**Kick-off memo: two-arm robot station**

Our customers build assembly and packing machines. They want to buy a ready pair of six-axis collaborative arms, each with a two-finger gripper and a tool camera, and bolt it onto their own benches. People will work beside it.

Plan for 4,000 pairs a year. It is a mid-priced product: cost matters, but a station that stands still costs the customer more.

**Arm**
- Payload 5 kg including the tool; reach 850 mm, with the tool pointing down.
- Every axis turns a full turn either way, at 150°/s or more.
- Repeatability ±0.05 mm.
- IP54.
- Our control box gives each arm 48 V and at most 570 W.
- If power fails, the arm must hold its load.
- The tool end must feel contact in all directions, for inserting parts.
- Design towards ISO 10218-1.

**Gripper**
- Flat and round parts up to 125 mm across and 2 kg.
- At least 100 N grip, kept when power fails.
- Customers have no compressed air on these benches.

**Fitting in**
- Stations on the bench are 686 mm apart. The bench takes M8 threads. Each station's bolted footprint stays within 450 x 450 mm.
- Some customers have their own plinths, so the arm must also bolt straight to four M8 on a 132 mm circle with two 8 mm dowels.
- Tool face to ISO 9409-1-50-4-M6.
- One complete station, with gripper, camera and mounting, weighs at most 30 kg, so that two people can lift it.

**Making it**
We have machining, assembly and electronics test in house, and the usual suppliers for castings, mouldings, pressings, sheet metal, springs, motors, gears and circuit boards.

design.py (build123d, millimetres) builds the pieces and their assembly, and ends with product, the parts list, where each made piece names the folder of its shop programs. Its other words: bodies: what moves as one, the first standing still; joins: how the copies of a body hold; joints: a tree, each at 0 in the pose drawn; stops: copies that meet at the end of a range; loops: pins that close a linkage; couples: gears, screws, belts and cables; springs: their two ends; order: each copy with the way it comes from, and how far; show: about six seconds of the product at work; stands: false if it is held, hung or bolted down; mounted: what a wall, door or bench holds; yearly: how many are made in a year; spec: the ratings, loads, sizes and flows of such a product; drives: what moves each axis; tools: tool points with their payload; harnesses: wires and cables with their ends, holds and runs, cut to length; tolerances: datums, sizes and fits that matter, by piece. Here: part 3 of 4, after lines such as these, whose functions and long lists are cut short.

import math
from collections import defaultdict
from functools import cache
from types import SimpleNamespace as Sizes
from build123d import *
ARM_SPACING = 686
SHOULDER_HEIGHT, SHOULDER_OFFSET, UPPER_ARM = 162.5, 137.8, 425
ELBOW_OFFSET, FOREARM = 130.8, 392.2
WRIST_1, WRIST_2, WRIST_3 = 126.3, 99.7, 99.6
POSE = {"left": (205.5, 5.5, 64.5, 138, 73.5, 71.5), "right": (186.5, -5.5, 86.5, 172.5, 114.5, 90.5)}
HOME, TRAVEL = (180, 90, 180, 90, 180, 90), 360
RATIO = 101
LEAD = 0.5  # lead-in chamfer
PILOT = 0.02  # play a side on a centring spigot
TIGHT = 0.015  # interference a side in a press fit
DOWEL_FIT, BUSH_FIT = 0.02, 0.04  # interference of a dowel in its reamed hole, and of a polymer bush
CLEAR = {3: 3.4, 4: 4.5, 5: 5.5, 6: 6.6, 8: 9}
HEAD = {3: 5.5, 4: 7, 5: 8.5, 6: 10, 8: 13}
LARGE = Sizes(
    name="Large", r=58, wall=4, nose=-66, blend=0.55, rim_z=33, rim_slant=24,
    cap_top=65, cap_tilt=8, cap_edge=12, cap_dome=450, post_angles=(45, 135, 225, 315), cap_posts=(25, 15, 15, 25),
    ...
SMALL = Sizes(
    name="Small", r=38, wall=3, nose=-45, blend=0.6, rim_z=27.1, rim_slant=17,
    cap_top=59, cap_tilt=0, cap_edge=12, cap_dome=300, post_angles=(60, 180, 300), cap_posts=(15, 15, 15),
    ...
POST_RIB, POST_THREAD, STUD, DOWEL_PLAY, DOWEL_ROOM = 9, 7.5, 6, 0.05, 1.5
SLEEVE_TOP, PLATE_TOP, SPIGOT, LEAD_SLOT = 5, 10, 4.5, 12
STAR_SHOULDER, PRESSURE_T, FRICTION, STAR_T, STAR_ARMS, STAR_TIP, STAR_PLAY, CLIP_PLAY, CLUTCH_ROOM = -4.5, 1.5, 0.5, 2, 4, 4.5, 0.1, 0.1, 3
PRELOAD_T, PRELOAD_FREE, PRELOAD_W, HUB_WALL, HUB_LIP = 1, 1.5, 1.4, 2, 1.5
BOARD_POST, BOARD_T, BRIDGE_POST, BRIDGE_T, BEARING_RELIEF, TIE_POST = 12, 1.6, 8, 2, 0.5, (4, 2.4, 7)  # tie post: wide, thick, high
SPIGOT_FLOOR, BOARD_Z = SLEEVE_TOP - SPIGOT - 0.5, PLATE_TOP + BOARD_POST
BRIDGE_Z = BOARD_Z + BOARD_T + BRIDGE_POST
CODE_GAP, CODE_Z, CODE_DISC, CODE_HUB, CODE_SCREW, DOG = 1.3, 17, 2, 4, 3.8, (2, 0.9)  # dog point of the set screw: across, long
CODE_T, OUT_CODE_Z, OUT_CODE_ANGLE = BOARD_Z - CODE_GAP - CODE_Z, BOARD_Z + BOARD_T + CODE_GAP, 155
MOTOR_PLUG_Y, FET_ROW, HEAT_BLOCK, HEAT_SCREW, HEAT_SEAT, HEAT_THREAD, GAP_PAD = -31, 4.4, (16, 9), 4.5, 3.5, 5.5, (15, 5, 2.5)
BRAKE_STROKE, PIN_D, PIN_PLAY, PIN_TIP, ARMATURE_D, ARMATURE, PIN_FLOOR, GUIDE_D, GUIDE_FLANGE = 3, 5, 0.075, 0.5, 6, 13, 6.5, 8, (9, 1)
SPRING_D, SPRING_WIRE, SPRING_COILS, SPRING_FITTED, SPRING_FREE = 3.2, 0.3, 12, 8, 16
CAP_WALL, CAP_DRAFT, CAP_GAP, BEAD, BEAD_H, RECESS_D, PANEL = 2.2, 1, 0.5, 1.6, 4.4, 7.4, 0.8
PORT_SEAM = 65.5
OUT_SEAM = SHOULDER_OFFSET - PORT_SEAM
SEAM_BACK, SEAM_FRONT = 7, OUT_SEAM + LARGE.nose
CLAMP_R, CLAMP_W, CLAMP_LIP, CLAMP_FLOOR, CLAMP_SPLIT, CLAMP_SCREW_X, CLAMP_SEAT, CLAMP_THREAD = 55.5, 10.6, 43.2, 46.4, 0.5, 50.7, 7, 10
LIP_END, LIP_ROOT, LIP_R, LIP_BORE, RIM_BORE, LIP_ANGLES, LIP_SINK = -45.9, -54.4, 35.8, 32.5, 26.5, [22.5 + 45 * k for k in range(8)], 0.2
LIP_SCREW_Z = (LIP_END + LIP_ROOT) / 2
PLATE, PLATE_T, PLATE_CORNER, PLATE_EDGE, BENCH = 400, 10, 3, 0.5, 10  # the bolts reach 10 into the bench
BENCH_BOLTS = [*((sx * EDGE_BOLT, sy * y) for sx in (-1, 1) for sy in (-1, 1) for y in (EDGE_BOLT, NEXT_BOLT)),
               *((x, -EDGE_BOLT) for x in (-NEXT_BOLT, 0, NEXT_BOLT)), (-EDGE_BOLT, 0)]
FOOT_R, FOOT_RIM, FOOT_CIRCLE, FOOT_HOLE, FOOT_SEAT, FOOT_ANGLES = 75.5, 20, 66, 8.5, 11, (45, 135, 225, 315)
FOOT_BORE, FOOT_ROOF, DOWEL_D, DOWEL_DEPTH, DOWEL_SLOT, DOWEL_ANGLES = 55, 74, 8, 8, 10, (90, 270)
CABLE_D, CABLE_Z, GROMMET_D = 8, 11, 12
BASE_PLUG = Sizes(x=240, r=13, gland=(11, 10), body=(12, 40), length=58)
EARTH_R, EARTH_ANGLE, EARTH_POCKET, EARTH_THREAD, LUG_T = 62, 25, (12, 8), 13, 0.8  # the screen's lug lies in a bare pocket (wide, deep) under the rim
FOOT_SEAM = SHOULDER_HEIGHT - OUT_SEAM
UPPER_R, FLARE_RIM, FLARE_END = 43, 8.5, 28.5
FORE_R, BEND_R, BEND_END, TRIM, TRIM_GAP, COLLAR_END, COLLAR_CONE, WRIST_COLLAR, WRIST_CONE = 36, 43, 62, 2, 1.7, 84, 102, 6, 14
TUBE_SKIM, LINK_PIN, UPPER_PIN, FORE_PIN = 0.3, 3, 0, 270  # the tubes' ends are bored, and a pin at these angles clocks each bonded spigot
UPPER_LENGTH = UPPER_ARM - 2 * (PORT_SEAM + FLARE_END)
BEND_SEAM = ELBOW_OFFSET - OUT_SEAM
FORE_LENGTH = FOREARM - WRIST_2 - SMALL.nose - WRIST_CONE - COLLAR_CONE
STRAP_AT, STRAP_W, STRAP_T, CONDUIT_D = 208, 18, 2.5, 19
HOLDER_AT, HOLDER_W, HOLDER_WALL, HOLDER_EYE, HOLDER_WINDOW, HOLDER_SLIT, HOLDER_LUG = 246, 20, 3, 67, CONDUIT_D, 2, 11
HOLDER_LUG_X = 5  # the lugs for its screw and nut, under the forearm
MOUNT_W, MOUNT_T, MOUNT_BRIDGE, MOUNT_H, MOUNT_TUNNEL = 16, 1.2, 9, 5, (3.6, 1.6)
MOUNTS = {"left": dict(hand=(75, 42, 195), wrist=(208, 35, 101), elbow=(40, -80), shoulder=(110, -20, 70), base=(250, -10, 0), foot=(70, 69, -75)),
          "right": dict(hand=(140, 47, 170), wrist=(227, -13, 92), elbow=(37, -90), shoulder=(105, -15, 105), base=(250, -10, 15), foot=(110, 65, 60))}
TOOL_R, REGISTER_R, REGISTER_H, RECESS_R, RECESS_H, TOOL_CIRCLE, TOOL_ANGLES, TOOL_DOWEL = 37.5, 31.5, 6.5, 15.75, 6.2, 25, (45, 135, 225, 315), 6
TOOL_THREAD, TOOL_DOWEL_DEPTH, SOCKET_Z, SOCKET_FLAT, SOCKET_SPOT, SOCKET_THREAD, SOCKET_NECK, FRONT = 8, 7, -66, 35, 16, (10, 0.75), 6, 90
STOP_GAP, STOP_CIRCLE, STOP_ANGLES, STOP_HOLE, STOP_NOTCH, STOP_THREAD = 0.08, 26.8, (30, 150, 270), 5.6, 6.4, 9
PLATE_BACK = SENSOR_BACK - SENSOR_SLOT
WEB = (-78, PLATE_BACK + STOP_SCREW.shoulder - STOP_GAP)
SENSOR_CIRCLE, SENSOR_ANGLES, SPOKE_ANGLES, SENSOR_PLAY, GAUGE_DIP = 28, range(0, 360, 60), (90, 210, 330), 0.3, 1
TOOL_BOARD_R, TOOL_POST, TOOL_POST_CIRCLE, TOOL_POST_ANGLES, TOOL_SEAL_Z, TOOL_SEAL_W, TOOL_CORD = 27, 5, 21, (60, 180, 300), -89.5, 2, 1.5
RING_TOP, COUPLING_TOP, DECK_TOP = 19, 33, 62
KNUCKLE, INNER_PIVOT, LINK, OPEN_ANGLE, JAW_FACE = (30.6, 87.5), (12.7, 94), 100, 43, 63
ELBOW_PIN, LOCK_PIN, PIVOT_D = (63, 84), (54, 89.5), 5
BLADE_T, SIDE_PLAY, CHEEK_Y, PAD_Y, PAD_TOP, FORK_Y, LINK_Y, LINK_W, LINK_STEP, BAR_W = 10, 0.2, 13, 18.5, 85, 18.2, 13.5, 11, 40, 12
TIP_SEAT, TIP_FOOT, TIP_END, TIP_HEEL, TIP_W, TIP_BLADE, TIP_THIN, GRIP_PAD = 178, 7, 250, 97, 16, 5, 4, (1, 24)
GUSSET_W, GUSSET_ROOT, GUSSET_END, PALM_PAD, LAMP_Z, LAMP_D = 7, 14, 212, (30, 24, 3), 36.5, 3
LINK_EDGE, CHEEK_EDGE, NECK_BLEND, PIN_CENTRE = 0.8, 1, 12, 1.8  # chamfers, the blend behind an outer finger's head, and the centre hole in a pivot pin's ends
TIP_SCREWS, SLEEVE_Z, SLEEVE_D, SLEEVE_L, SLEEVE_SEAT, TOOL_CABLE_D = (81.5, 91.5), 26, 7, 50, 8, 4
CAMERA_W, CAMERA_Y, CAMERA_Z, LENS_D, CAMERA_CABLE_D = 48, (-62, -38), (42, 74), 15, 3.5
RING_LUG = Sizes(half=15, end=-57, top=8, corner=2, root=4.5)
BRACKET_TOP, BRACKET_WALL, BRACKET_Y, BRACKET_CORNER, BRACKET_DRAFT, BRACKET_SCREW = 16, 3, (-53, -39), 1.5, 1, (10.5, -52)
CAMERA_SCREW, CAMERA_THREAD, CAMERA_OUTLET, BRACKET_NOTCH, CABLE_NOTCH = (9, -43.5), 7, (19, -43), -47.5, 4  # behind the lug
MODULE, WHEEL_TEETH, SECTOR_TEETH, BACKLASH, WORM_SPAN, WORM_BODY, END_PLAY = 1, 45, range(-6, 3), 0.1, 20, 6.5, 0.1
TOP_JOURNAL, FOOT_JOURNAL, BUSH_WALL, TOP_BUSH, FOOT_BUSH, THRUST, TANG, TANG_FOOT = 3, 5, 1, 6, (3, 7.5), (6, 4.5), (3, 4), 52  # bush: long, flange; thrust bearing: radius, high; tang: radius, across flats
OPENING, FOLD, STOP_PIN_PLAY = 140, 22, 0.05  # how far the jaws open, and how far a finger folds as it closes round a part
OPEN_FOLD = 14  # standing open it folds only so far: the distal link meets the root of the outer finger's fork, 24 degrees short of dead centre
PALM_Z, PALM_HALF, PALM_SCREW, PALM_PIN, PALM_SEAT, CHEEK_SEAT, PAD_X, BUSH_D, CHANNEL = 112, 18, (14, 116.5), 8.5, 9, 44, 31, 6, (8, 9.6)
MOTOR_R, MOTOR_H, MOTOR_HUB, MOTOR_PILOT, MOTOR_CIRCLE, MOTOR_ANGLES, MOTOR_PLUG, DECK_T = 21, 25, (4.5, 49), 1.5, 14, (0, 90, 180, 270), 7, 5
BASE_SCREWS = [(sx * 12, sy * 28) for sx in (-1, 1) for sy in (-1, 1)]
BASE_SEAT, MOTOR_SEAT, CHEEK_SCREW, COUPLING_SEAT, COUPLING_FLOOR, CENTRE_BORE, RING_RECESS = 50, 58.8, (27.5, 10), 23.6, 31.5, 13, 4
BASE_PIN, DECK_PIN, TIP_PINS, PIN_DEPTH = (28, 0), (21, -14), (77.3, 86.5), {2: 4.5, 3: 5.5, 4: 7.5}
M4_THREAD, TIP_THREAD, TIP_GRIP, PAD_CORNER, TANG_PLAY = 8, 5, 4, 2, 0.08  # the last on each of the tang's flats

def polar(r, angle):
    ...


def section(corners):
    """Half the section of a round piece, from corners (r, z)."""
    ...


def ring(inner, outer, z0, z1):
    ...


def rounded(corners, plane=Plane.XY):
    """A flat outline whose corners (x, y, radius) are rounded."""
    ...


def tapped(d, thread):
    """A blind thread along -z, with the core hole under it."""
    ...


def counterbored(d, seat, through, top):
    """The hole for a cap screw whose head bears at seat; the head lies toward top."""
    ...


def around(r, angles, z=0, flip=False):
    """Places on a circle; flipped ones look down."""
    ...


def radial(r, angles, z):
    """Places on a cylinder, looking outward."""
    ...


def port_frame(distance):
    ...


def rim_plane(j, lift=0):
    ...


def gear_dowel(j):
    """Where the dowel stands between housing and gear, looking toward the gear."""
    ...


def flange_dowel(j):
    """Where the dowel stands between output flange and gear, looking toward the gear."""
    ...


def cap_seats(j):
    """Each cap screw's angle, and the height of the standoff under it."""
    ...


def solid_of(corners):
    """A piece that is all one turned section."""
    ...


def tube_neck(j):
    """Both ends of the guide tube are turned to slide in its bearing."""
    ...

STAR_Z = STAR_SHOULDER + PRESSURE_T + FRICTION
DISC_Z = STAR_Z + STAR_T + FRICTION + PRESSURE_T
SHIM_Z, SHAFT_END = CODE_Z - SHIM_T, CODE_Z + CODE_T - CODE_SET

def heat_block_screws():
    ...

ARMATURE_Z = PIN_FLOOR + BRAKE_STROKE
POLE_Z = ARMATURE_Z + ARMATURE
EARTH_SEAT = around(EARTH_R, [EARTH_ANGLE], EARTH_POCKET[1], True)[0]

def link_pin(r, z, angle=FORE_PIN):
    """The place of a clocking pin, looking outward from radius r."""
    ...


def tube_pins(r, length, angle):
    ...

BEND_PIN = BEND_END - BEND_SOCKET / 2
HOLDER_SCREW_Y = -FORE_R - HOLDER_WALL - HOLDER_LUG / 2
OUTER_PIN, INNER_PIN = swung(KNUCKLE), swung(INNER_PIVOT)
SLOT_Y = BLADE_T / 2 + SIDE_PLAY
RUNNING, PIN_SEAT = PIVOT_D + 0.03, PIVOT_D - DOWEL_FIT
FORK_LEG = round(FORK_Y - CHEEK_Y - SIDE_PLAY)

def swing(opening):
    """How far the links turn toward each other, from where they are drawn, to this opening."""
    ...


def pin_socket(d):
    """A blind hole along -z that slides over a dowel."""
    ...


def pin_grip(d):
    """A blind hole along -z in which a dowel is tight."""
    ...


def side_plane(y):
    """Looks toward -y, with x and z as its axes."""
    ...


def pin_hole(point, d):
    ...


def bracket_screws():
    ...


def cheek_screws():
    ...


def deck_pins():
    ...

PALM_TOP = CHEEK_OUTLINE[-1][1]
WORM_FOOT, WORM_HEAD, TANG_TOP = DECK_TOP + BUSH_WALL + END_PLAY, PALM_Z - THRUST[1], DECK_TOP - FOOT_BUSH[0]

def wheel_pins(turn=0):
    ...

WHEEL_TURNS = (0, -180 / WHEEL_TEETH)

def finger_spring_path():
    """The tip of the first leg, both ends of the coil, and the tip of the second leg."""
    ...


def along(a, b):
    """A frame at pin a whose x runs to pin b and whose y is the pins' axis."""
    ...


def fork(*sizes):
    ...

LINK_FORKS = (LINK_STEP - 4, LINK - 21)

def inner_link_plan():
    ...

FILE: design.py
def make_inner_link():
    """Along x from its pivot: a wide fork over the cheeks, and a narrow one over the distal link."""
    with BuildPart() as part:
        with BuildSketch(Plane.XZ):
            with Locations((LINK / 2, 0)):
                SlotCenterToCenter(LINK, LINK_W)
        extrude(amount=FORK_Y + 1, both=True)
        extrude(inner_link_plan(), amount=LINK_W, both=True, mode=Mode.INTERSECT)
        chamfer(part.edges() - part.edges().filter_by(Axis.Y) - part.edges().filter_by(Axis.Z), LINK_EDGE)
        add([fork(LINK_FORKS[0], -1, CHEEK_Y + SIDE_PLAY), fork(LINK_FORKS[1], 1, SLOT_Y)], mode=Mode.SUBTRACT)
        add([pin_hole((0, 0), BUSH_D), pin_hole((LINK, 0), PIN_SEAT)], mode=Mode.SUBTRACT)
    return part.part


def distal_outline():
    (ix, iz), (ox, oz) = INNER_PIN, OUTER_PIN
    return rounded([(ix - 6, TIP_SEAT, 1), (ix - 6, iz - 4, 5), (ox + 5.5, oz - 8, 5), (ox + 5.5, oz + 4, 5), (TIP_HEEL, TIP_SEAT, 1)])


def make_distal_link():
    with BuildPart() as part:
        extrude(side_plane(BLADE_T / 2) * distal_outline(), amount=BLADE_T)
        add([pin_hole(p, BUSH_D) for p in (INNER_PIN, OUTER_PIN)], mode=Mode.SUBTRACT)
        with Locations([(x, 0, TIP_SEAT) for x in TIP_SCREWS]):
            add(tapped(3, TIP_THREAD), mode=Mode.SUBTRACT)
        add([Pos(x, 0, TIP_SEAT) * pin_grip(2) for x in TIP_PINS], mode=Mode.SUBTRACT)
    return part.part


def fingertip_outline(gusset=True):
    face, top = JAW_FACE + GRIP_PAD[0], TIP_SEAT + TIP_FOOT
    back = [(face + GUSSET_ROOT, top, 3.2), (face + TIP_BLADE, GUSSET_END, 20)] if gusset else [(face + TIP_BLADE, top, 3.2)]
    return rounded([(face, TIP_SEAT, 1), (TIP_HEEL, TIP_SEAT, 1), (TIP_HEEL, top, 1), *back, (face + TIP_BLADE, TIP_END - GRIP_PAD[1]), (face + TIP_THIN, TIP_END, 1.5), (face, TIP_END)])


def make_fingertip():
    with BuildPart() as part:
        extrude(side_plane(TIP_W / 2) * fingertip_outline(False), amount=TIP_W)
        extrude(side_plane(GUSSET_W / 2) * fingertip_outline(), amount=GUSSET_W)
        with Locations([(x, 0, 0) for x in TIP_SCREWS]):
            add(counterbored(3, TIP_SEAT + TIP_GRIP, TIP_SEAT - 1, TIP_SEAT + TIP_FOOT + 5), mode=Mode.SUBTRACT)
        add([Pos(x, 0, TIP_SEAT) * Rot(180, 0, 0) * pin_socket(2) for x in TIP_PINS], mode=Mode.SUBTRACT)
    return part.part


def make_grip_pad():
    with BuildPart() as part:
        with BuildSketch():
            RectangleRounded(GRIP_PAD[1], TIP_W, PAD_CORNER)
        extrude(amount=GRIP_PAD[0])
    return part.part


def make_gripper_motor():
    top, pilot, (hub, floor) = DECK_TOP - DECK_T, FOOT_JOURNAL + BUSH_WALL - PILOT, MOTOR_HUB
    with BuildPart() as part:
        revolve(section([(0, top - MOTOR_H), (MOTOR_R, top - MOTOR_H, 1), (MOTOR_R, top, LEAD), (pilot, top), (pilot, top + MOTOR_PILOT, 0.3), (hub + 0.03, top + MOTOR_PILOT),
                         (hub + 0.03, floor), (0, floor)]), Axis.Z)
        with Locations(around(MOTOR_CIRCLE, MOTOR_ANGLES, top)):
            Hole(1.5, 5.5)
        with Locations((MOTOR_PLUG, 0, top - MOTOR_H)):  # its JST GH socket
            Box(4.4, 6.5, 6, mode=Mode.SUBTRACT)
    return part.part


def make_gripper_motor_shaft():
    """A hollow output with two flats: it turns the worm's tang, and takes no thrust."""
    (hub, floor), top = MOTOR_HUB, DECK_TOP - DECK_T + MOTOR_PILOT
    with BuildPart() as part:
        revolve(section([(0, floor), (hub, floor, 0.3), (hub, top, 0.3), (0, top)]), Axis.Z)
        with BuildSketch(Plane.XY.offset(TANG_FOOT - 1)):
            Circle(TANG[0] + 0.05)
            Rectangle(2 * hub, TANG[1], mode=Mode.INTERSECT)
        extrude(amount=top - TANG_FOOT + 1, mode=Mode.SUBTRACT)
    return part.part


def make_light_pipe():
    """Shows the red lamp of the gearmotor's driver."""
    r = LAMP_D / 2 + TIGHT
    return solid_of([(0, MOTOR_R + 0.5), (r, MOTOR_R + 0.5, 0.3), (r, TOOL_R, 0.2), (0, TOOL_R)])


def camera_screws():
    return [(side * CAMERA_SCREW[0], CAMERA_SCREW[1]) for side in (-1, 1)]


def bracket_window():
    """The gripper's lamp shows through it. It widens toward the back, where the notches open."""
    with BuildPart() as part:
        with BuildSketch(side_plane(BRACKET_Y[0])):
            with Locations((0, (BRACKET_TOP + CAMERA_Z[0]) / 2)):
                RectangleRounded(CAMERA_W - 2 * BRACKET_WALL, CAMERA_Z[0] - BRACKET_TOP - 2 * BRACKET_WALL, BRACKET_CORNER + 0.5)
        extrude(amount=BRACKET_Y[0] - BRACKET_Y[1], taper=-BRACKET_DRAFT / 2)
    return part.part

def bracket_moulding():
    """A frame on the camera's back, with a tab under the ring's lug. Two notches let the cable out and the driver in."""
    (front, back), half, low, (x, y), deep = BRACKET_Y, CAMERA_W / 2, CAMERA_Z[0], CAMERA_OUTLET, 1 + BRACKET_WALL + 2 * BRACKET_CORNER
    flank = lambda wide, at: wide / 2 + (at - front) * math.tan(math.radians(BRACKET_DRAFT / 2))
    notch = lambda x, wide, end: rounded([*((x + side * flank(wide, end), end, BRACKET_CORNER) for side in (-1, 1)), *((x + side * flank(wide, back + 1), back + 1) for side in (1, -1))])
    with BuildPart() as part:
        extrude(side_plane(front) * rounded([(-half, BRACKET_TOP, BRACKET_CORNER), (half, BRACKET_TOP, BRACKET_CORNER), (half, low, BRACKET_CORNER), (-half, low, BRACKET_CORNER)]),
                amount=front - back, taper=BRACKET_DRAFT / 2)
        add(bracket_window(), mode=Mode.SUBTRACT)
        with BuildSketch(side_plane(front)):
            with Locations((0, BRACKET_TOP + BRACKET_WALL / 2)):
                Rectangle(2 * RING_LUG.half, BRACKET_WALL)
        extrude(amount=front - RING_LUG.end, taper=BRACKET_DRAFT / 2)
        extrude(Pos(0, 0, BRACKET_TOP - 1) * notch(0, 2 * x + CABLE_NOTCH, BRACKET_NOTCH), amount=deep, mode=Mode.SUBTRACT)
        extrude(Pos(0, 0, low + 1) * notch(x, CABLE_NOTCH, y - CABLE_NOTCH / 2), amount=-deep, mode=Mode.SUBTRACT)
    return part.part


def make_camera_bracket():
    with BuildPart() as part:
        add(bracket_moulding())
        with Locations([(x, y, BRACKET_TOP + BRACKET_WALL / 2) for x, y in bracket_screws()] + [(x, y, CAMERA_Z[0] - BRACKET_WALL / 2) for x, y in camera_screws()]):
            Cylinder(CLEAR[3] / 2, 2 * BRACKET_WALL, mode=Mode.SUBTRACT)
    return part.part


def make_camera():
    (front, back), (top, low) = CAMERA_Y, CAMERA_Z
    with BuildPart() as part:
        with BuildSketch(Plane.XY.offset(top)):
            with Locations((0, (front + back) / 2)):
                RectangleRounded(CAMERA_W, back - front, 2)
        extrude(amount=low - top)
        with Locations((0, (front + back) / 2, low)):  # the fisheye lens
            Cylinder(LENS_D / 2, 8)
        with Locations((0, (front + back) / 2, low - 1)):
            Sphere(LENS_D / 2 + 0.5)
        with Locations([(x, y, top) for x, y in camera_screws()]):
            Hole(1.5, CAMERA_THREAD)
    return part.part


def make_worm_bush():
    outer = TOP_JOURNAL + BUSH_WALL + TIGHT
    return solid_of([(TOP_JOURNAL, PALM_Z + 0.5), (outer, PALM_Z + 0.5), (outer, PALM_Z + 0.5 + TOP_BUSH, 0.3), (TOP_JOURNAL, PALM_Z + 0.5 + TOP_BUSH)])


def make_foot_bush():
    (length, flange), outer = FOOT_BUSH, FOOT_JOURNAL + BUSH_WALL + TIGHT
    return solid_of([(FOOT_JOURNAL, DECK_TOP - length), (outer, DECK_TOP - length, 0.3), (outer, DECK_TOP), (flange, DECK_TOP), (flange, DECK_TOP + BUSH_WALL), (FOOT_JOURNAL, DECK_TOP + BUSH_WALL, 0.2)])


def thrust_ring(upper):
    """A washer of the thrust bearing; the lower one is drawn with the balls and their cage."""
    (r, high), middle = THRUST, (TOP_JOURNAL + THRUST[0]) / 2
    track = [(TOP_JOURNAL + 0.1, high - 1.2), (middle - 0.8, high - 1.2), (middle, high - 0.8), (middle + 0.8, high - 1.2), (r, high - 1.2)]
    return solid_of([*track, (r, high, 0.2), (TOP_JOURNAL + 0.1, high)] if upper else [*track, (r, 0, 0.2), (TOP_JOURNAL, 0), (TOP_JOURNAL, 1.2), (TOP_JOURNAL + 0.1, 1.2)])


def link_bush(length):
    outer = (BUSH_D + BUSH_FIT) / 2
    return solid_of([(RUNNING / 2, 0), (outer, 0, 0.2), (outer, length, 0.2), (RUNNING / 2, length)])


def make_cable_sleeve():
    """A bend relief that is moulded onto the cable, and so takes its pull."""
    inner, outer, length = TOOL_CABLE_D / 2, SLEEVE_D / 2 - PILOT, SLEEVE_L + SLEEVE_SEAT
    return solid_of([(inner, 0), (outer, 0, 0.3), (outer, length, 0.5), (inner, length, 0.5)])


def tie_mount(r):
    """A flexible, self-adhesive mount as it lies on a housing of radius r. The tie goes through either tunnel."""
    with BuildPart() as part:
        with BuildSketch(Plane.XY.offset(MOUNT_T)):
            RectangleRounded(MOUNT_W, MOUNT_W, 2)
        extrude(amount=-MOUNT_H)
        with BuildSketch():
            RectangleRounded(MOUNT_BRIDGE, MOUNT_BRIDGE, 1)
        extrude(amount=MOUNT_H)
        with Locations((0, 0, MOUNT_T + MOUNT_TUNNEL[1] / 2)), PolarLocations(0, 2, angular_range=180):
            Box(MOUNT_W, *MOUNT_TUNNEL, mode=Mode.SUBTRACT)
        with Locations((0, 0, -r)):
            Cylinder(r, 2 * MOUNT_W, rotation=(0, 90, 0), mode=Mode.SUBTRACT)
    return part.part


def make_cable_grommet():
    """Drawn as moulded: its hole in the foot squeezes it onto the cable."""
    outer = GROMMET_D / 2 + 0.3
    return solid_of([(CABLE_D / 2, -14), (outer, -14, 1), (outer, 0.2), (outer + 0.7, 0.2), (outer + 0.7, 2, 0.8), (CABLE_D / 2, 2)])


def make_base_plug():
    """An M23 plug, from where its cable enters: gland nut, body and coupling nut."""
    p, (gland, neck), (body, nut) = BASE_PLUG, BASE_PLUG.gland, BASE_PLUG.body
    with BuildPart() as part:
        revolve(section([(0, 0), (gland, 0, 2), (gland, neck), (body, neck, 0.5), (body, nut - 2), (body - 1, nut - 2), (body - 1, nut), (p.r, nut, 0.8), (p.r, p.length, 0.8),
                         (body - 0.5, p.length), (body - 0.5, p.length - 8), (0, p.length - 8)]), Axis.Z)
        with Locations((0, 0, neck + 6)), PolarLocations(body + 0.5, 2):  # spanner flats
            Box(3, 2 * body, 8, mode=Mode.SUBTRACT)
    return part.part


# ================================================================ Standard parts
def cap_screw(d, length):
    with BuildPart() as part:
        revolve(section([(0, -length), (d / 2, -length, 0.12 * d), (d / 2, 0), (HEAD[d] / 2, 0), (HEAD[d] / 2, d, 0.09 * d), (0, d)]), Axis.Z)
        with BuildSketch(Plane.XY.offset(d)):
            RegularPolygon({3: 2.5, 4: 3, 6: 5, 8: 6}[d] / 2, 6, major_radius=False)
        extrude(amount=-0.55 * d, mode=Mode.SUBTRACT)
    return part.part


def headed_screw(profile, top, key=2):
    with BuildPart() as part:
        revolve(section(profile), Axis.Z)
        with BuildSketch(Plane.XY.offset(top)):
            RegularPolygon(key / 2, 6, major_radius=False)
        extrude(amount=-1.2, mode=Mode.SUBTRACT)
    return part.part


def make_countersunk_screw():
    return headed_screw([(0, -8), (1.5, -8, 0.3), (1.5, -1.86), (3.36, 0), (0, 0)], 0)


def button_screw(length):
    return headed_screw([(0, -length), (1.5, -length, 0.36), (1.5, 0), (2.85, 0), (2.85, 0.25), (2.6, 0.66), (1.95, 1.25), (1.2, 1.65), (0, 1.65)], 1.65)


def make_nut():
    with BuildPart() as part:
        with BuildSketch():
            RegularPolygon(HEAD[3] / 2, 6, major_radius=False)
        extrude(amount=2.4)
        Hole(1.5, 6)
    return part.part


def make_lock_nut():
    with BuildPart() as part:
        with BuildSketch():
            RegularPolygon(3.5, 6, major_radius=False)
        extrude(amount=3.2)
        revolve(section([(0, 3.2), (3.3, 3.2), (3.3, 5, 0.5), (0, 5)]), Axis.Z)
        Hole(2, 6)
    return part.part


def make_set_screw():
    (d, dog), body = DOG, CODE_HUB + 0.1
    return headed_screw([(0, -body - dog), (d / 2, -body - dog), (d / 2, -body), (1.5, -body, 0.2), (1.5, 0), (0, 0)], 0, 1.5)


STUDS = {5: 4, BRIDGE_POST: STUD, BOARD_POST: 10, 15: STUD, 25: STUD}


def standoff(length):
    """Hexagonal, M3 inside and outside; it bears on z = 0."""
    stud = STUDS[length]
    with BuildPart() as part:
        with BuildSketch():
            RegularPolygon(2.5, 6, major_radius=False)
        extrude(amount=length)
        revolve(section([(0, 0), (1.5, 0), (1.5, -stud, 0.3), (0, -stud)]), Axis.Z)
        add(ring(0, 1.5, length - standoff_thread(length), length), mode=Mode.SUBTRACT)
    return part.part


def standoff_thread(length):
    return min(length - 0.5, 7)


def dowel(d, length):
    return solid_of([(0, 0), (d / 2, 0, 0.1 * d), (d / 2, length, 0.1 * d), (0, length)])


def pivot_pin(length):
    r, edge, centre = PIVOT_D / 2, 0.1 * PIVOT_D, PIN_CENTRE / 2
    return solid_of([(0, centre), (centre, 0), (r, 0, edge), (r, length, edge), (centre, length), (0, length - centre)])


def o_ring(bore, cord):
    with BuildPart() as part:
        Torus((bore + cord) / 2, cord / 2)
    return part.part


# ================================================================ Putting it together
places, bodies, pieces = defaultdict(list), defaultdict(list, base=[]), {}
joins, joints, stops, loops, couples, springs, drives, tools, order, mounted, harnesses = ([] for _ in range(11))
UP, DOWN = (0, 0, 1), (0, 0, -1)


def put(piece, place, body):
    """Places a copy, and gives its name."""
    places[piece].append(place)
    bodies[body].append(f"{piece}-{len(places[piece])}")
    return bodies[body][-1]


def point(frame, *local):
    return [round(v, 3) for v in (frame * Pos(*local)).position]


def way(frame, local=UP):
    return [round(v, 6) for v in (frame * Pos(*local)).position - frame.position]


def step(names, frame, local, travel):
    return {"put": [names] if isinstance(names, str) else list(names), "from": way(frame, local), "travel": travel}


def grouped(name, steps, frame, local, travel):
    return [{"group": name, "steps": steps}, step("@" + name, frame, local, travel)]


def screwed(piece, spots, body, travel=35):
    """Screws that go in side by side."""
    return step([put(piece, spot, body) for spot in spots], spots[0], UP, travel)


def hinge(name, on, moves, frame, axis=UP, **more):
    joints.append({"name": name, "type": "hinge", "on": on, "moves": moves, "at": point(frame, 0, 0, 0), "axis": way(frame, axis), **more})


def joint_module(j, shell, name, frame, out, body, out_body, sign, zero):
    """A whole joint, built aside. frame is its housing's, out its output flange's; sign is -1 where the housing is the part that moves; zero is the middle of its range."""
    n, spin, slip, latch, width = j.name, name + " rotor", name + " star wheel", name + " brake pin", j.bearing[4]
    at = lambda z: frame * Pos(0, 0, z)
    fixed = lambda piece, z=0: put(f"{n} {piece}", at(z), body)
    turning = lambda piece, z=0: put(f"{n} {piece}", at(z), spin)
    driven = lambda piece, z=0, angle=0: put(f"{n} {piece}", out * Pos(0, 0, z) * Rot(0, 0, angle), out_body)
    brake = frame * around(j.pin_circle, [j.brake_angle])[0]
    m = Sizes(j=j, name=name, frame=frame, out=out, body=body, housing=put(shell, frame, body), stator=fixed("stator"), plate=fixed("rear plate"), board=fixed("drive board", BOARD_Z),
              flange=driven("output flange"), bridge=fixed("bridge"), solenoid=put("Brake solenoid", brake, body))
    gear, cam, shield, seal = [fixed("gear outer ring"), fixed("flexspline"), driven("gear output ring"), fixed("lip seal")], turning("wave generator"), fixed("grease shield"), fixed("shaft seal")
    front = [driven("bearing outer ring", j.front_bearing), turning("bearing inner ring", j.front_bearing)]
    rear = [fixed("bearing outer ring", SLEEVE_TOP), turning("bearing inner ring", SLEEVE_TOP)]
    steady = [fixed("tube bearing outer ring", BRIDGE_Z), driven("tube bearing inner ring", BRIDGE_Z)]
    shaft, magnets, star, code = turning("shaft"), turning("rotor"), put(f"{n} star wheel", at(STAR_Z), slip), turning("motor encoder ring", CODE_Z)
    clip, shim, liner = turning("circlip", DISC_Z + j.disc[2]), turning("encoder shim", SHIM_Z), driven("wire bush", j.out_floor)
    plates, linings = [turning("pressure plate", z) for z in (STAR_SHOULDER, DISC_Z - PRESSURE_T)], [turning("friction washer", z) for z in (STAR_Z - FRICTION, STAR_Z + STAR_T)]
    clutch = [plates[0], linings[0], star, linings[1], plates[1], turning("brake disc spring", DISC_Z + j.disc[2] / 2), clip]
    # The set screw's side, as drawn, is the same in every joint
    clock = (out.inverse() * frame).orientation.Z + OUT_CODE_ANGLE
    tube, out_code = driven("guide tube", 0, clock), driven("output encoder ring", OUT_CODE_Z, clock)
    pin, spring = put("Brake pin", brake, latch), put("Brake spring", brake * Pos(0, 0, POLE_Z - SPRING_FITTED), body)
    pegs = [put("Pin %dx%d" % j.dowel, place * Pos(0, 0, -j.dowel[1] / 2), owner) for place, owner in ((frame * gear_dowel(j), body), (out * flange_dowel(j), out_body))]
    posts = [frame * spot for spot in around(j.post_circle, j.post_angles)]
    guide, large_only = put("Pin guide", brake, body), []
    if j is LARGE:
        block = put("Heat block", frame * Pos(0, MOTOR_PLUG_Y, PLATE_TOP), body)
        pads = [put("Gap pad", frame * Pos(0, MOTOR_PLUG_Y + side * FET_ROW, PLATE_TOP + HEAT_BLOCK[1]), body) for side in (-1, 1)]
        large_only = [step(block, frame, UP, 10), screwed("Screw M3x8", [frame * Pos(x, y, PLATE_TOP + HEAT_SEAT) for x, y in heat_block_screws()], body), step(pads, frame, UP, 10)]
        joins.extend([pad, block, "glue"] for pad in pads)
    steps = [
        {"put": [m.housing]}, step(m.stator, frame, DOWN, 75), step(pegs[0], frame, DOWN, 40),
        # Wave generator and front bearing are pressed on at the bench; the greased gear is then eased over the cam
        *grouped(name + " shaft", [{"put": [shaft]}, step(magnets, frame, UP, 55), *grouped(name + " shield", [{"put": [shield]}, step(seal, frame, DOWN, 8)], frame, DOWN, 35),
                                   step(cam, frame, DOWN, 22), step(front, frame, DOWN, 10)], frame, DOWN, 90),
        step(gear, frame, DOWN, 35), screwed("Screw M%dx%d" % j.gear_screw, [frame * spot for spot in around(j.gear_circle, j.gear_angles, j.gear_face, True)], body, 40),
        # The shaft's front end stands on an anvil while circlip and rear bearing are pushed on
        *(step(copy, frame, UP, 65) for copy in (*clutch, rear)),
        *grouped(name + " rear", [{"put": [m.plate]}, step(fixed("preload spring", SLEEVE_TOP + width + PRELOAD_T / 2), frame, DOWN, 15), step(guide, frame, UP, 12), *large_only,
                                  step(pin, frame, UP, 15), step(spring, frame, UP, 12), step(m.solenoid, frame, UP, 20)], frame, UP, 60),
        screwed("Standoff 12", [spot * Pos(0, 0, PLATE_TOP) for spot in posts], body, 60),
        *grouped(name + " output", [{"put": [m.flange]}, step(pegs[1], frame, UP, 10), step(tube, frame, UP, 20), step(liner, frame, DOWN, 10)], frame, DOWN, 115),
        screwed("Screw M%dx%d" % j.out_screw, [out * spot for spot in around(j.out_circle, j.out_angles, j.out_seat, True)], out_body),
        # The output flange has now seated the shaft. A depth gauge on the standoffs finds its shoulder, and the shim is peeled until the ring lies 0.4 under its reader
        step(shim, frame, UP, 50), step(code, frame, UP, 50),
        step(m.board, frame, UP, 45), step(out_code, frame, UP, 40),
        screwed("Set screw", [frame * radial(tube_neck(j) + CODE_HUB + 0.1, [OUT_CODE_ANGLE], OUT_CODE_Z + CODE_SCREW)[0]], out_body, 8),  # bridge and ring come off to change the board
        screwed(f"Standoff {BRIDGE_POST}", [spot * Pos(0, 0, BOARD_Z + BOARD_T) for spot in posts], body, 45),
        *grouped(name + " bridge", [{"put": [m.bridge]}, step(steady, frame, DOWN, 8)], frame, UP, 35),
        step([put(f"Standoff {length}", spot * Pos(0, 0, BRIDGE_Z + BRIDGE_T), body) for spot, length in zip(posts, j.cap_posts)], frame, UP, 45),
        step(driven("slide ring"), frame, DOWN, 15)]
    joins.extend([[m.stator, m.housing, "glue"], [shield, m.housing, "glue"], [magnets, shaft, "glue"], [code, shaft, "glue"], [tube, m.flange, "glue"], [front[0], m.flange, "glue"],
                  [steady[0], m.bridge, "glue"], [seal, shield, "press"], [cam, shaft, "press"], [front[1], shaft, "press"], [rear[1], shaft, "press"], [clip, shaft, "snap"],
                  [pegs[0], m.housing, "press"], [pegs[1], m.flange, "press"], [guide, m.plate, "press"], [liner, tube, "glue"], [shim, code, "glue"],
                  *([lining, plate, "glue"] for lining, plate in zip(linings, plates))])
    hinge(name, *(body, out_body)[::sign], frame, range=[zero - TRAVEL, zero + TRAVEL])
    hinge(spin, body, spin, frame)
    hinge(slip, spin, slip, at(STAR_Z + STAR_T / 2), holds_by=[linings[1], star])  # it slips when the pin stops it at speed
    couples.append({"follows": spin, "drive": name, "ratio": sign * RATIO, "between": [cam, gear[2] if sign > 0 else gear[1]], "unit": True})
    drives.append({"joint": name, "by": [m.stator, magnets], "rated": j.rated, "peak": j.peak, "speed": 180, "brake": True})
    # Drawn with the power on: the solenoid holds the pin out of the star wheel
    joints.append({"name": latch, "type": "slide", "on": body, "moves": latch, "at": point(brake, 0, 0, ARMATURE_Z), "axis": way(frame, DOWN), "range": [0, BRAKE_STROKE]})
    stops.extend([{"joint": latch, "at": 0, "between": [pin, m.solenoid]}, {"joint": latch, "at": BRAKE_STROKE, "between": [pin, guide]}])
    springs.append({"copy": spring, "from": [latch, point(brake, 0, 0, POLE_Z - SPRING_FITTED)], "to": [body, point(brake, 0, 0, POLE_Z)]})
    drives.append({"joint": latch, "by": [m.solenoid, pin], "rated": 3, "peak": 4, "speed": 100})
    m.steps = steps
    return m


def clamped_seam(frame, body, pocketed, toothed):
    """Two half clamps and their screws, at the seam's frame."""
    sides = [frame, frame * Rot(0, 0, 180)]
    halves = [put("Half clamp", side, body) for side in sides]
    joins.extend([half, flange, "clamp"] for half in halves for flange in (pocketed, toothed))
    return [*(step(half, side, (0, 1, 0), 65) for half, side in zip(halves, sides)),
            *(screwed("Screw M4x16", [side * Pos(CLAMP_SCREW_X, CLAMP_SEAT, 0) * Rot(-90, 0, 0)], body) for side in sides)]


def screwed_seam(frame, body):
    return [screwed("Countersunk screw M3x8", [frame * spot], body, 12) for spot in radial(LIP_R - LIP_SINK, LIP_ANGLES, LIP_SCREW_Z)]


def clocking_pin(place, length, outer, body):
    """Driven in flush while the glue is wet."""
    pin = put(f"Pin {LINK_PIN}x{length}", place * Pos(0, 0, -length), body)
    joins.append([pin, outer, "press"])
    return step(pin, place, UP, 12)


def closed(m):
    """Gasket, cap and cap screws."""
    j = m.j
    gasket, m.cap = put(f"{j.name} gasket", m.frame * rim_plane(j).location, m.body), put(f"{j.name} cap", m.frame, m.body)
    return [step(gasket, m.frame, UP, 50), step(m.cap, m.frame, UP, 55),
            screwed("Button screw M3x8", [m.frame * Pos(*polar(j.post_circle, angle), z + CAP_WALL) for angle, z in cap_seats(j)], m.body)]


def mount_seat(frame, r, slope, angle, z):
    """On a housing whose radius is r at its origin, and narrows by this slope."""
    return frame * radial(r - z * slope, [angle], z)[0] * Rot(0, -math.degrees(math.atan(slope)), 0)


def bend_seat(frame, angle):
    """On the outside of the elbow's bend, which is a quarter of an ellipse."""
    (c, s), across, down = polar(1, angle), BEND_END + LARGE.r, BEND_SEAM - SEAM_BACK + BEND_R
    return frame * Pos(BEND_END - across * c, 0, down - BEND_R - down * s) * Rot(0, math.degrees(math.atan2(-c / across, -s / down)), 0)


def tie_mounts(a):
    """The arm's six mounts: the steps that stick them on, and the holds that the ties on them make."""
    m, g, at, steps, holds = a.m, a.gripper, {name: spot[:-1] for name, spot in MOUNTS[a.side].items()}, [], {}
    cone, draft = (FOOT_R - LARGE.r) / (FOOT_SEAM - SEAM_BACK - FOOT_RIM), math.tan(math.radians(CAP_DRAFT))
    wrist, *skin = (m[3].cap, SMALL.r + 0.4, draft) if at["wrist"][1] > SMALL.rim_z else (m[3].housing, SMALL.r, 0)
    for name, j, k, host, seat in (("foot", LARGE, 0, a.stand, mount_seat(a.foot, FOOT_R + FOOT_RIM * cone, cone, *at["foot"])),
                                   ("base", LARGE, 1, m[0].housing, mount_seat(m[0].frame, LARGE.r, 0, *at["base"])),
                                   ("shoulder", LARGE, 2, m[1].housing, mount_seat(m[1].frame, LARGE.r, 0, *at["shoulder"])),
                                   ("elbow", LARGE, 3, a.bend, bend_seat(a.fore, *at["elbow"])), ("wrist", SMALL, 3, wrist, mount_seat(m[3].frame, *skin, *at["wrist"])),
                                   ("hand", SMALL, 6, g.base, mount_seat(g.face, TOOL_R, 0, *at["hand"]))):
        mount = put(j.name + " tie mount", seat, a.link[k])
        joins.append([mount, host, "glue"])
        steps.append(step(mount, seat, UP, 10))
        holds[name] = {"tie": mount, "at": point(seat, 0, 0, MOUNT_H + CONDUIT_D / 2), "along": way(seat, (*polar(1, MOUNTS[a.side][name][-1]), 0)), "after": mount}
    return steps, holds


def gripper(side, face, body):
    """Camera ring, coupling, gripper and camera on the tool face. Worm and wheels are packed with lithium complex grease, NLGI 2, friction 0.08 to 0.12."""
    g = Sizes(face=face, ring=put("Camera ring", face, body), coupling=put("Coupling", face, body), base=put("Gripper base", face, body), motor=put("Gripper motor", face, body))
    screw, hands = side + " grip", (face, face * Rot(0, 0, 180))
    spindle, worm, palm = put("Gripper motor shaft", face, screw), put("Worm", face, screw), put("Palm", face, body)
    bush, foot, cushion = put("Worm bush", face, body), put("Foot bush", face, body), put("Palm pad", face * Pos(0, 0, PALM_TOP), body)
    thrust = [put(f"Thrust bearing {part} ring", face * Pos(0, 0, WORM_HEAD), owner) for part, owner in (("lower", screw), ("upper", body))]
    cheeks, lamp = [put("Cheek", hand, body) for hand in hands], put("Light pipe", face * radial(0, [-FRONT], LAMP_Z)[0], body)
    pin_at = lambda hand, p, y: hand * Pos(p[0], y, p[1]) * Rot(90, 0, 0)
    palm_pins = [put("Pin 3x18", pin_at(hand, (PALM_PIN, PALM_SCREW[1]), 9), body) for hand in hands]
    deck_pegs = [put("Pin 3x8", face * Pos(x, y, DECK_TOP - 4), body) for x, y in deck_pins()]
    joins.extend([[bush, palm, "press"], [foot, g.base, "press"], [cushion, palm, "glue"], [lamp, g.base, "press"], [thrust[0], worm, "glue"],
                  *([pin, palm, "press"] for pin in palm_pins), *([peg, g.base, "press"] for peg in deck_pegs)])
    # One turn of the worm closes each finger by one tooth
    turns = [round(swing(opening) * WHEEL_TEETH, 1) for opening in (OPENING, 0)]
    hinge(screw, body, screw, face * Pos(0, 0, KNUCKLE[1]), range=turns)
    drives.append({"joint": screw, "by": [g.motor, spindle], "rated": 0.5, "peak": 1.7, "speed": 3300})  # 125 N on each pad at the peak
    knuckles, pivots, fingers = [], [], []
    for k, hand in enumerate(hands):
        finger, fold, link, tip = (f"{side} {part} {k + 1}" for part in ("finger", "outer finger", "inner link", "fingertip"))
        lever, outer, coil = put(("First knuckle", "Second knuckle")[k], hand, finger), put("Outer finger", hand, fold), put("Finger spring", hand, finger)
        hub = hand * Pos(KNUCKLE[0], 0, KNUCKLE[1]) * Rot(0, -WHEEL_TURNS[k], 0)
        wheel, keys = put("Worm wheel", hub, finger), [put("Pin 3x10", pin_at(hub, p, BLADE_T / 2), finger) for p in wheel_pins()]
        inner, distal, blade = put("Inner link", hand * along(INNER_PIVOT, INNER_PIN), link), put("Distal link", hand, tip), put("Fingertip", hand, tip)
        pad = put("Grip pad", hand * Pos(JAW_FACE, 0, TIP_END - GRIP_PAD[1] / 2) * Rot(0, 90, 0), tip)
        long_pin = lambda p, owner: put("Pin 5x26", pin_at(hand, p, CHEEK_Y), owner)
        pivot, (elbow, stop, end), wrist = long_pin(KNUCKLE, body), (long_pin(p, fold) for p in (ELBOW_PIN, LOCK_PIN, OUTER_PIN)), long_pin(INNER_PIN, link)
        stubs = [put("Pin 5x12", pin_at(hand, INNER_PIVOT, y), body) for y in (12 - FORK_Y, FORK_Y)]
        short = [put(f"Link bush {FORK_LEG}", pin_at(hand, INNER_PIVOT, y), link) for y in (FORK_LEG - FORK_Y, FORK_Y)]
        long = [put(f"Link bush {BLADE_T}", pin_at(hand, p, BLADE_T / 2), tip) for p in (INNER_PIN, OUTER_PIN)]
        pegs = [put("Pin 2x6", hand * Pos(x, 0, TIP_SEAT - 3), tip) for x in TIP_PINS]
        bushed = lambda name, *some: grouped(name, some, hand * along(INNER_PIVOT, INNER_PIN), (1, 0, 0), 40)
        knuckles += grouped(finger, [{"put": [lever]}, step(wheel, hand, (0, 1, 0), 10), step(keys, hand, (0, 1, 0), 12)], hand, (1, 0, 0), 15)
        pivots.append(step(pivot, hand, (0, -1, 0), 35))
        fingers += [step(coil, hand, (0, 1, 0), 12), step(outer, hand, (1, 0, 0), 25), step([elbow, stop], hand, (0, -1, 0), 35),
                    *bushed(link, {"put": [inner]}, step(short[0], hand, (0, -1, 0), 8), step(short[1], hand, (0, 1, 0), 8)),
                    step(stubs[0], hand, (0, -1, 0), 15), step(stubs[1], hand, (0, 1, 0), 15),
                    *bushed(tip, {"put": [distal]}, step(long, hand, (0, -1, 0), 12), step(pegs, hand, UP, 8)), step([end, wrist], hand, (0, -1, 0), 35), step(blade, hand, UP, 10),
                    screwed("Screw M3x8", [hand * Pos(x, 0, TIP_SEAT + TIP_GRIP) for x in TIP_SCREWS], tip, 15), step(pad, hand, (-1, 0, 0), 5)]
        joins.extend([*([pivot, cheek, "press"] for cheek in cheeks), *([stub, cheek, "press"] for stub, cheek in zip(stubs, cheeks[::1 - 2 * k])),
                      *([key, part, "press"] for key in keys for part in (lever, wheel)), *([pin, outer, "press"] for pin in (elbow, stop, end)), [wrist, inner, "press"], [pad, blade, "glue"],
                      *([liner, inner, "press"] for liner in short), *([piece, distal, "press"] for piece in (*long, *pegs))])
        for name, on, p in ((finger, body, KNUCKLE), (link, body, INNER_PIVOT)):
            hinge(name, on, name, pin_at(hand, p, 0))
        hinge(fold, finger, fold, pin_at(hand, ELBOW_PIN, 0), range=[-OPEN_FOLD, 0])
        hinge(tip, fold, tip, pin_at(hand, OUTER_PIN, 0))
        loops.append({"between": [link, tip], "at": point(hand, INNER_PIN[0], 0, INNER_PIN[1]), "axis": way(hand, (0, 1, 0))})
        couples.append({"follows": finger, "drive": screw, "ratio": 1 / WHEEL_TEETH, "between": [wheel, worm]})
        stops.extend([{"joint": fold, "at": 0, "between": [stop, lever]}, {"joint": fold, "at": -OPEN_FOLD, "between": [distal, outer]},
                      {"joint": finger, "at": round(swing(OPENING), 2), "between": [lever, cheeks[k]]}])
        first, *_, last = finger_spring_path()
        springs.append({"copy": coil, "from": [finger, point(hand, *first)], "to": [fold, point(hand, *last)]})
    # The pivot pins line the cheeks up before their screws are tightened
    head = [{"put": [worm]}, step(thrust, face, UP, 15), *grouped(side + " palm", [{"put": [palm]}, step(bush, face, DOWN, 8), step(palm_pins, face, (0, -1, 0), 20)], face, UP, 10), *knuckles,
            *(step(cheek, hand, (0, -1, 0), 20) for cheek, hand in zip(cheeks, hands)), *pivots,
            *(screwed("Screw M3x8", [hand * Pos(x, -PALM_SEAT, PALM_SCREW[1]) * Rot(90, 0, 0) for x in (-PALM_SCREW[0], PALM_SCREW[0])], body) for hand in hands), step(cushion, face, UP, 5)]
    steps = [{"put": [g.base]}, step(foot, face, UP, 8), step(deck_pegs, face, UP, 10), step(lamp, face, (0, -1, 0), 20), step([g.motor, spindle], face, DOWN, 45),
             screwed("Screw M3x6", [face * spot for spot in around(MOTOR_CIRCLE, MOTOR_ANGLES, MOTOR_SEAT)], body), *grouped(side + " gripper head", head, face, UP, 15),
             screwed("Screw M4x25", [face * Pos(x, y, CHEEK_SEAT) * Rot(180, 0, 0) for x, y in cheek_screws()], body, 40), *fingers]
    peg, key = put("Pin 6x30", face * around(TOOL_CIRCLE, [-FRONT], (RING_TOP - 30) / 2)[0], body), put("Pin 4x12", face * Pos(*BASE_PIN, COUPLING_FLOOR - 6), body)
    g.sleeve, g.bracket, g.camera = put("Cable sleeve", face * radial(TOOL_R - SLEEVE_SEAT, [180], SLEEVE_Z)[0], body), put("Camera bracket", face, body), put("Camera", face, body)
    joins.extend([[g.sleeve, g.coupling, "glue"], [peg, g.ring, "press"], [key, g.coupling, "press"]])
    nuts = [put("Nut M3", face * Pos(x, y, BRACKET_TOP + BRACKET_WALL), body) for x, y in bracket_screws()]
    g.steps = [*grouped(side + " camera ring", [{"put": [g.ring]}, step(peg, face, DOWN, 30)], face, UP, 15),
               *grouped(side + " coupling", [{"put": [g.coupling]}, step(key, face, UP, 10), step(g.sleeve, face, (-1, 0, 0), 12)], face, UP, 10),
               screwed("Screw M6x30", [face * spot for spot in around(TOOL_CIRCLE, TOOL_ANGLES, COUPLING_SEAT)], body, 45), *grouped(side + " gripper", steps, face, UP, 20),
               screwed("Screw M4x25", [face * Pos(x, y, BASE_SEAT) for x, y in BASE_SCREWS], body, 40),
               *grouped(side + " camera", [{"put": [g.camera]}, step(g.bracket, face, DOWN, 10),
                                           screwed("Screw M3x8", [face * Pos(x, y, CAMERA_Z[0] - BRACKET_WALL + 0.05) * Rot(180, 0, 0) for x, y in camera_screws()], body, 45)], face, (0, -1, 0), 20),
               screwed("Button screw M3x20", [face * Pos(x, y, RING_LUG.top) * Rot(180, 0, 0) for x, y in bracket_screws()], body, 25),
               {"put": nuts, "path": [way(face, (0, 0, 12)), way(face, (0, -15, 0))]}]
    g.bolt = next(s["put"][0] for s in g.steps if s.get("put", [""])[0].startswith("Screw M6"))
    # The arm's 5 kg: gripper and camera, the gripper's rated load between its pads, and the rest at the flange
    tools.extend([{"on": g.base, "at": point(face, 0, 0, TIP_END - GRIP_PAD[1] / 2), "payload_kg": 2.5}, {"on": g.ring, "at": point(face, 0, 0, 0), "payload_kg": 1.2}])
    return g

def arm(side, x, angles):
    link = ["base", *(f"{side} link {k}" for k in range(1, 7))]
    names = [f"{side} {axis}" for axis in ("base", "shoulder", "elbow", "wrist 1", "wrist 2", "wrist 3")]
    turn, zero = [Rot(0, 0, angle) for angle in angles], [home - angle for home, angle in zip(HOME, angles)]
    foot = Pos(x, 0, BENCH + PLATE_T)
    out1 = foot * Pos(0, 0, SHOULDER_HEIGHT)
    out2 = out1 * turn[0] * port_frame(SHOULDER_OFFSET)
    shoulder = out2 * Rot(0, 0, 180) * turn[1]
    elbow = shoulder * Pos(UPPER_ARM, 0, 0) * Rot(0, 0, 180)
    fore = elbow * turn[2] * Pos(0, 0, -ELBOW_OFFSET)
    wrist1 = fore * Pos(FOREARM, 0, 0) * Rot(0, 180, 0)
    wrist2 = wrist1 * turn[3] * Pos(0, 0, -WRIST_1) * Rot(0, -90, 0)
    wrist3 = wrist2 * turn[4] * Pos(0, 0, -WRIST_2) * Rot(0, -90, 0)
    m = [joint_module(LARGE, "Large housing", names[0], out1 * turn[0], out1, link[1], link[0], -1, zero[0]),
         joint_module(LARGE, "Large housing", names[1], shoulder, out2, link[2], link[1], -1, zero[1]),
         joint_module(LARGE, "Large housing", names[2], elbow, elbow * turn[2], link[2], link[3], 1, zero[2]),
         *(joint_module(SMALL, shell, names[k], frame, frame * turn[k], link[k], link[k + 1], 1, zero[k])
           for k, shell, frame in ((3, "Small housing", wrist1), (4, "Long wrist housing", wrist2), (5, "Small housing", wrist3)))]
    a = Sizes(side=side, link=link, m=m, foot=foot, fore=fore, tool=m[5].out)
    seam = lambda k: m[k].out * Pos(0, 0, -OUT_SEAM)
    module = lambda k, local: grouped(names[k], m[k].steps, m[k].frame, local, 20)

    # Plate and foot
    plate, stand, a.grommet = put("Base plate", Pos(x, 0, BENCH), "base"), put("Foot", foot, "base"), put("Cable grommet", foot * radial(FOOT_R, [0], CABLE_Z)[0], "base")
    pegs = [put("Pin 8x16", foot * spot, "base") for spot in around(FOOT_CIRCLE, DOWEL_ANGLES, -9)]
    bench = screwed("Bench screw M8x20", [foot * Pos(*p) for p in BENCH_BOLTS], "base")
    earth = screwed("Screw M4x12", [foot * EARTH_SEAT * Pos(0, 0, LUG_T)], "base", 25)
    a.earth, a.plug_at = earth["put"][0], Pos(x + BASE_PLUG.x, 0, BASE_PLUG.r) * Rot(0, 90, 0)
    a.plug = put("Base plug", a.plug_at, "base")
    mounted.extend([plate, *bench["put"]])
    joins.extend([*([peg, plate, "press"] for peg in pegs), [a.grommet, stand, "press"]])
    order.extend([step(plate, foot, UP, 20), bench, step(pegs, foot, UP, 15),
                  *grouped(side + " foot", [{"put": [stand]}, step(a.grommet, foot, (1, 0, 0), 25), earth], foot, UP, 15),
                  screwed("Screw M8x20", [foot * spot for spot in around(FOOT_CIRCLE, FOOT_ANGLES, FOOT_SEAT)], "base"), step(a.plug, foot, UP, 30),
                  *module(0, UP), *clamped_seam(seam(0), link[0], stand, m[0].flange), *module(1, UP), *clamped_seam(seam(1), link[1], m[0].housing, m[1].flange)])

    # Upper arm
    ports = [m[k].frame * port_frame(PORT_SEAM) for k in (1, 2)]
    flanges, tube = [put("Tube flange", port, link[2]) for port in ports], put("Upper tube", ports[0] * Pos(0, 0, FLARE_END), link[2])
    a.strap_at = shoulder * port_frame(STRAP_AT)
    a.strap = put("Strap", a.strap_at, link[2])
    joins.extend([*([flange, tube, "glue"] for flange in flanges), [a.strap, tube, "tie"]])  # the strap closes on itself by hook and loop
    rings = [step(put("Large slide ring", port * Pos(0, 0, OUT_SEAM), link[2]), port, DOWN, 15) for port in ports]
    pins = [clocking_pin(ports[0] * Pos(0, 0, FLARE_END) * spot, 6, tube, link[2]) for spot in tube_pins(UPPER_R, UPPER_LENGTH, UPPER_PIN)]
    order.extend([*grouped(side + " upper tube", [{"put": [tube]}, *(step(flange, port, DOWN, 30) for flange, port in zip(flanges, ports)), *pins, *rings], ports[0], UP, 20),
                  *clamped_seam(ports[0], link[2], m[1].housing, flanges[0]), *module(2, (-1, 0, 0)), *clamped_seam(ports[1], link[2], m[2].housing, flanges[1])])

    # Forearm
    axis, end = fore * port_frame(0), wrist1 * port_frame(WRIST_2)
    a.holder_at = fore * port_frame(HOLDER_AT)
    bend, collar, trim = put("Elbow bend", fore, link[3]), put("Elbow collar", axis, link[3]), put("Trim ring", axis * Pos(0, 0, BEND_END + TRIM_GAP / 2), link[3])
    tube, cuff, a.holder = put("Forearm tube", axis * Pos(0, 0, COLLAR_CONE), link[3]), put("Wrist collar", end, link[3]), put("Conduit holder", a.holder_at, link[3])
    joins.extend([[collar, bend, "glue"], [collar, tube, "glue"], [cuff, tube, "glue"], [a.holder, tube, "clamp"]])
    pins = [clocking_pin(axis * link_pin(BEND_R, BEND_PIN), 8, bend, link[3]),
            *(clocking_pin(axis * Pos(0, 0, COLLAR_CONE) * spot, 6, tube, link[3]) for spot in tube_pins(FORE_R, FORE_LENGTH, FORE_PIN))]
    order.extend([*grouped(side + " forearm", [{"put": [collar]}, step(trim, axis, DOWN, 20), step(bend, axis, DOWN, 20), step(tube, axis, UP, 30), step(a.holder, axis, UP, 90),
                                               *(screwed(piece, [a.holder_at * Pos(way_out * HOLDER_LUG_X, HOLDER_SCREW_Y, 0) * Rot(0, way_out * 90, 0)], link[3], 20) for piece, way_out in (("Screw M4x16", 1), ("Lock nut", -1))),
                                               step(cuff, axis, UP, 30), *pins, step(put("Small slide ring", end, link[3]), axis, UP, 15)], fore, DOWN, 20),
                  *clamped_seam(seam(2), link[3], bend, m[2].flange)])

    # Wrist and tool flange
    for k, frame in ((3, end), (4, m[3].out), (5, m[4].out)):
        order.extend([*module(k, (-1, 0, 0)), *screwed_seam(frame, link[k])])
    tool, hand = a.tool, link[6]
    shell, sensor, a.foil = put("Tool shell", tool, hand), put("Sensing flange", tool, hand), put("Gauge foil", tool * Pos(0, 0, WEB[0] - GAUGE_DIP), hand)
    a.board, a.socket = put("Tool board", tool * Pos(0, 0, WEB[1] + TOOL_POST), hand), put("Tool socket", tool * radial(SOCKET_FLAT, [FRONT], SOCKET_Z)[0], hand)
    posts = [tool * spot for spot in around(TOOL_POST_CIRCLE, TOOL_POST_ANGLES, WEB[1])]
    joins.append([a.foil, sensor, "glue"])
    order.extend([*grouped(side + " tool flange", [
        {"put": [shell]}, *grouped(side + " sensor", [{"put": [sensor]}, step(a.foil, tool, UP, 5), step(put("Tool seal", tool * Pos(0, 0, TOOL_SEAL_Z), hand), tool, DOWN, 15)], tool, DOWN, 20),
        screwed("Screw M3x8", [tool * spot for spot in around(SENSOR_CIRCLE, SENSOR_ANGLES, WEB[1])], hand, 40),
        screwed("Stop screw", [tool * spot for spot in around(STOP_CIRCLE, STOP_ANGLES, PLATE_BACK)], hand, 50), screwed("Standoff 5", posts, hand), step(a.board, tool, UP, 30),
        screwed("Screw M3x5", [spot * Pos(0, 0, TOOL_POST + BOARD_T) for spot in posts], hand), step(a.socket, tool, (0, 1, 0), 12)], tool, DOWN, 15), *screwed_seam(tool, hand)])

    # Bands, caps, gripper
    bands = [put("Large band", frame, body) for frame, body in ((out1, link[0]), (out2, link[1]), (m[2].out, link[3]), *((port * Pos(0, 0, OUT_SEAM), link[2]) for port in ports))]
    bands += [put("Small band", frame, body) for frame, body in ((end, link[3]), *((m[k].out, link[k + 1]) for k in (3, 4, 5)))]
    order.extend([{"put": [band], "in_place": "opened"} for band in bands] + [s for module in m for s in closed(module)])
    a.gripper, a.stand, a.bend = gripper(side, tool * Pos(0, 0, -WRIST_3) * Rot(180, 0, 0), hand), stand, bend
    stuck, a.ties = tie_mounts(a)
    order.extend([{"put": [a.strap], "in_place": "wound"}, *a.gripper.steps, *stuck])
    return a


arms = [arm(side, x, angles) for (side, angles), x in zip(POSE.items(), (-ARM_SPACING / 2, ARM_SPACING / 2))]

# ================================================================ Wiring
# Supply: 48 V, 12 A at most, from the control box, which is left out. The box holds the mains fuse, trips this rail on a short, burns what the motors feed back above 52 V,
# and earths the cable's screen; no mains enters the arm. Its two-channel stop first has the drives slow the arm under power; at rest, or after half a second,
# it opens the rail and shorts it through that resistor, and cuts the gripper's 24 V too.
# Under 36 V each drive board's converter shuts down, which drops the brake pin and the gate supply whatever the processors do.
# While a joint stands or creeps, its second processor keeps a capacitor armed, which then holds the lower three transistors on and so shorts the motor; at speed the windings stay open.
# The base cable feeds the first drive board; 48 V and the RS-485 bus go on from board to board through the hollow shafts, to the tool board.
# Up to the elbow the rail has six fine wires a pole. There a slow fuse of 4 A feeds the wrists' three (J5); each board has its own fuse, and each brake one of 1 A.
# The bus is a twisted pair all the way, with a clamp and a choke at each board, and is ended and biased on the tool board.
# The screen ends on a lug in the foot, and each board ties its housing to 0 V through 4.7 nF and 1 megohm.
# Each drive board drives its motor (J3) and brake solenoid (J4). One processor reads the motor's encoder and runs the bridge; a second reads the output's,
# measures the three phase currents with amplifiers of its own, and can cut gate supply and brake alone, as can an overcurrent latch that needs neither.
# Both keep the joint's whole turns in flash, and refuse to start if they and the control box disagree.
# The tool board reads the six gauge bridges (J2) as ratios of their own 2.5 V,
# and gives the tool socket (J3) 0, 12 or 24 V, RS-485 and two protected outputs.5
# Gripper (24 V, 1 A, RS-485) and camera (USB) have their own cables, in a conduit outside the arm.
# A converter beside the box makes the 24 V from the arm's rail, and a repeater takes USB on from the bench, until longer loops move it to the upper arm; both are left out, like the box.
PLUG_TOP, CONDUIT = 42, "conduit 14"
WIDE_BUS = {"+48V": range(1, 7), "GND": range(7, 13), "A": (13,), "B": (14,)}
NARROW_BUS = {"+48V": range(1, 4), "GND": range(4, 7), "A": (7,), "B": (8,)}
BUS_COLOURS = {"+48V": "red", "GND": "black", "A": "white", "B": "black"}
GAUGE_NETS = ["EXC", *(f"G{k}{leg}" for k in range(6) for leg in "PN"), "GND"]
SOCKET_NETS = ["AI2", "AI3", "TI1", "TI0", "VT", "TO1", "TO0", "GND"]  # the first two carry RS-485 as well
# Free lengths of the wires
MOTOR_LEAD, BRAKE_LEAD = {"Large": 110, "Small": 95}, {"Large": 34, "Small": 40}
HUB_LEAD, POST_LEAD, BUS_LENGTHS = {"Large": 66, "Small": 44}, {"Large": 39, "Small": 35}, (198, 420, 603, 183, 158, 135)
OUTSIDE_LENGTH, JACKET_END, FOOT_LENGTH, DRAIN_LEAD, TOOL_LEAD, GAUGE_LEAD, SOCKET_LEAD, GRIPPER_LEAD, CAMERA_LEAD = 177, 48, 245, 50, 36, 40, 28, 50, 15
# The tool cables from hand to bench: each run's free length, then the points that it is led through. Those of "gripper", "side" and the camera's arch are measured on the tool face.
# From the tie on wrist 1 the conduit goes on to the gripper in a loop behind the hand, which follows all three wrist axes through their two turns
# Elbow, shoulder and base each have a loop of their own behind the arm, for their two turns
CAMERA_ARCH = (92, (18, -43, 11), (11, -43, 2), (-3, -43, -1), (-19, -43, 3), (-26, -43, 13))
DRESS = {"left": Sizes(gripper=[192, (-99, 2, 42), (-84, 14, 67), (-56, 29, 72), (13, 50, 58)], joins_at="hand", side=[178, (-32, -37, 49), (-44, 19, 63), (13, 50, 58)],
                       wrist_loop=[1110, (-185, -200, 325), (-255, -95, 265), (-345, -30, 300), (-395, -65, 425), (-380, -185, 525), (-320, -295, 550), (-265, -375, 490)],
                       wrist=[284, (-165, -345, 495), (-195, -320, 545), (-230, -260, 570)], forearm=[330, (-285, -125, 620), (-310, -55, 660), (-335, 20, 665)],
                       elbow_loop=[790, (-405, 155, 525), (-480, 250, 480), (-600, 265, 510), (-620, 145, 545), (-550, 50, 495)], upper_arm=[239, (-500, 10, 265)],
                       shoulder_loop=[880, (-435, 55, 50), (-415, 180, 30), (-415, 285, 95), (-405, 320, 210), (-380, 240, 300), (-360, 125, 280)],
                       base_loop=[840, (-350, 125, 65), (-370, 230, 15), (-445, 315, 15), (-530, 300, 85), (-510, 200, 135), (-425, 120, 125)],
                       tail=[271, (-230, 70, 90), (-170, 135, 80)], end=((-122, 170, 14), (-0.7, 0, 0.7)), tail_cover={"cover": CONDUIT}),
         "right": Sizes(gripper=[250, (-118, 0, 34), (-130, -2, 8), (-110, -10, -20), (-70, -25, -24), (-36, -40, -2)], joins_at="wall", side=[123, (-32, -37, 49), (-47, -8, 69), (-45, 27, 64)],
                        wrist_loop=[1090, (375, -355, 410), (375, -235, 345), (365, -105, 365), (330, -80, 485), (310, -180, 565), (305, -315, 560), (285, -435, 495)],
                        wrist=[278, (380, -480, 560), (380, -430, 610), (375, -360, 625)], forearm=[326, (365, -215, 650), (360, -135, 665), (355, -55, 665)],
                        elbow_loop=[800, (360, 70, 500), (340, 190, 460), (255, 255, 520), (180, 170, 575), (185, 55, 520)], upper_arm=[232, (215, 45, 285)],
                        shoulder_loop=[880, (190, 95, 60), (210, 215, 30), (265, 305, 85), (335, 320, 190), (380, 245, 275), (390, 125, 275)],
                        base_loop=[810, (335, 120, 70), (350, 215, 20), (430, 295, 15), (520, 280, 70), (505, 185, 130), (415, 110, 130)],
                        tail=[222, (245, 60, 75), (175, 65, 65)], end=((130, 77, 8), (0.6, 0, 0.8)), tail_cover={})}


def points(frame, *locals_):
    return [point(frame, *p) for p in locals_]


def plug(board, ref, **more):
    return {"board": board, "ref": ref, **more}
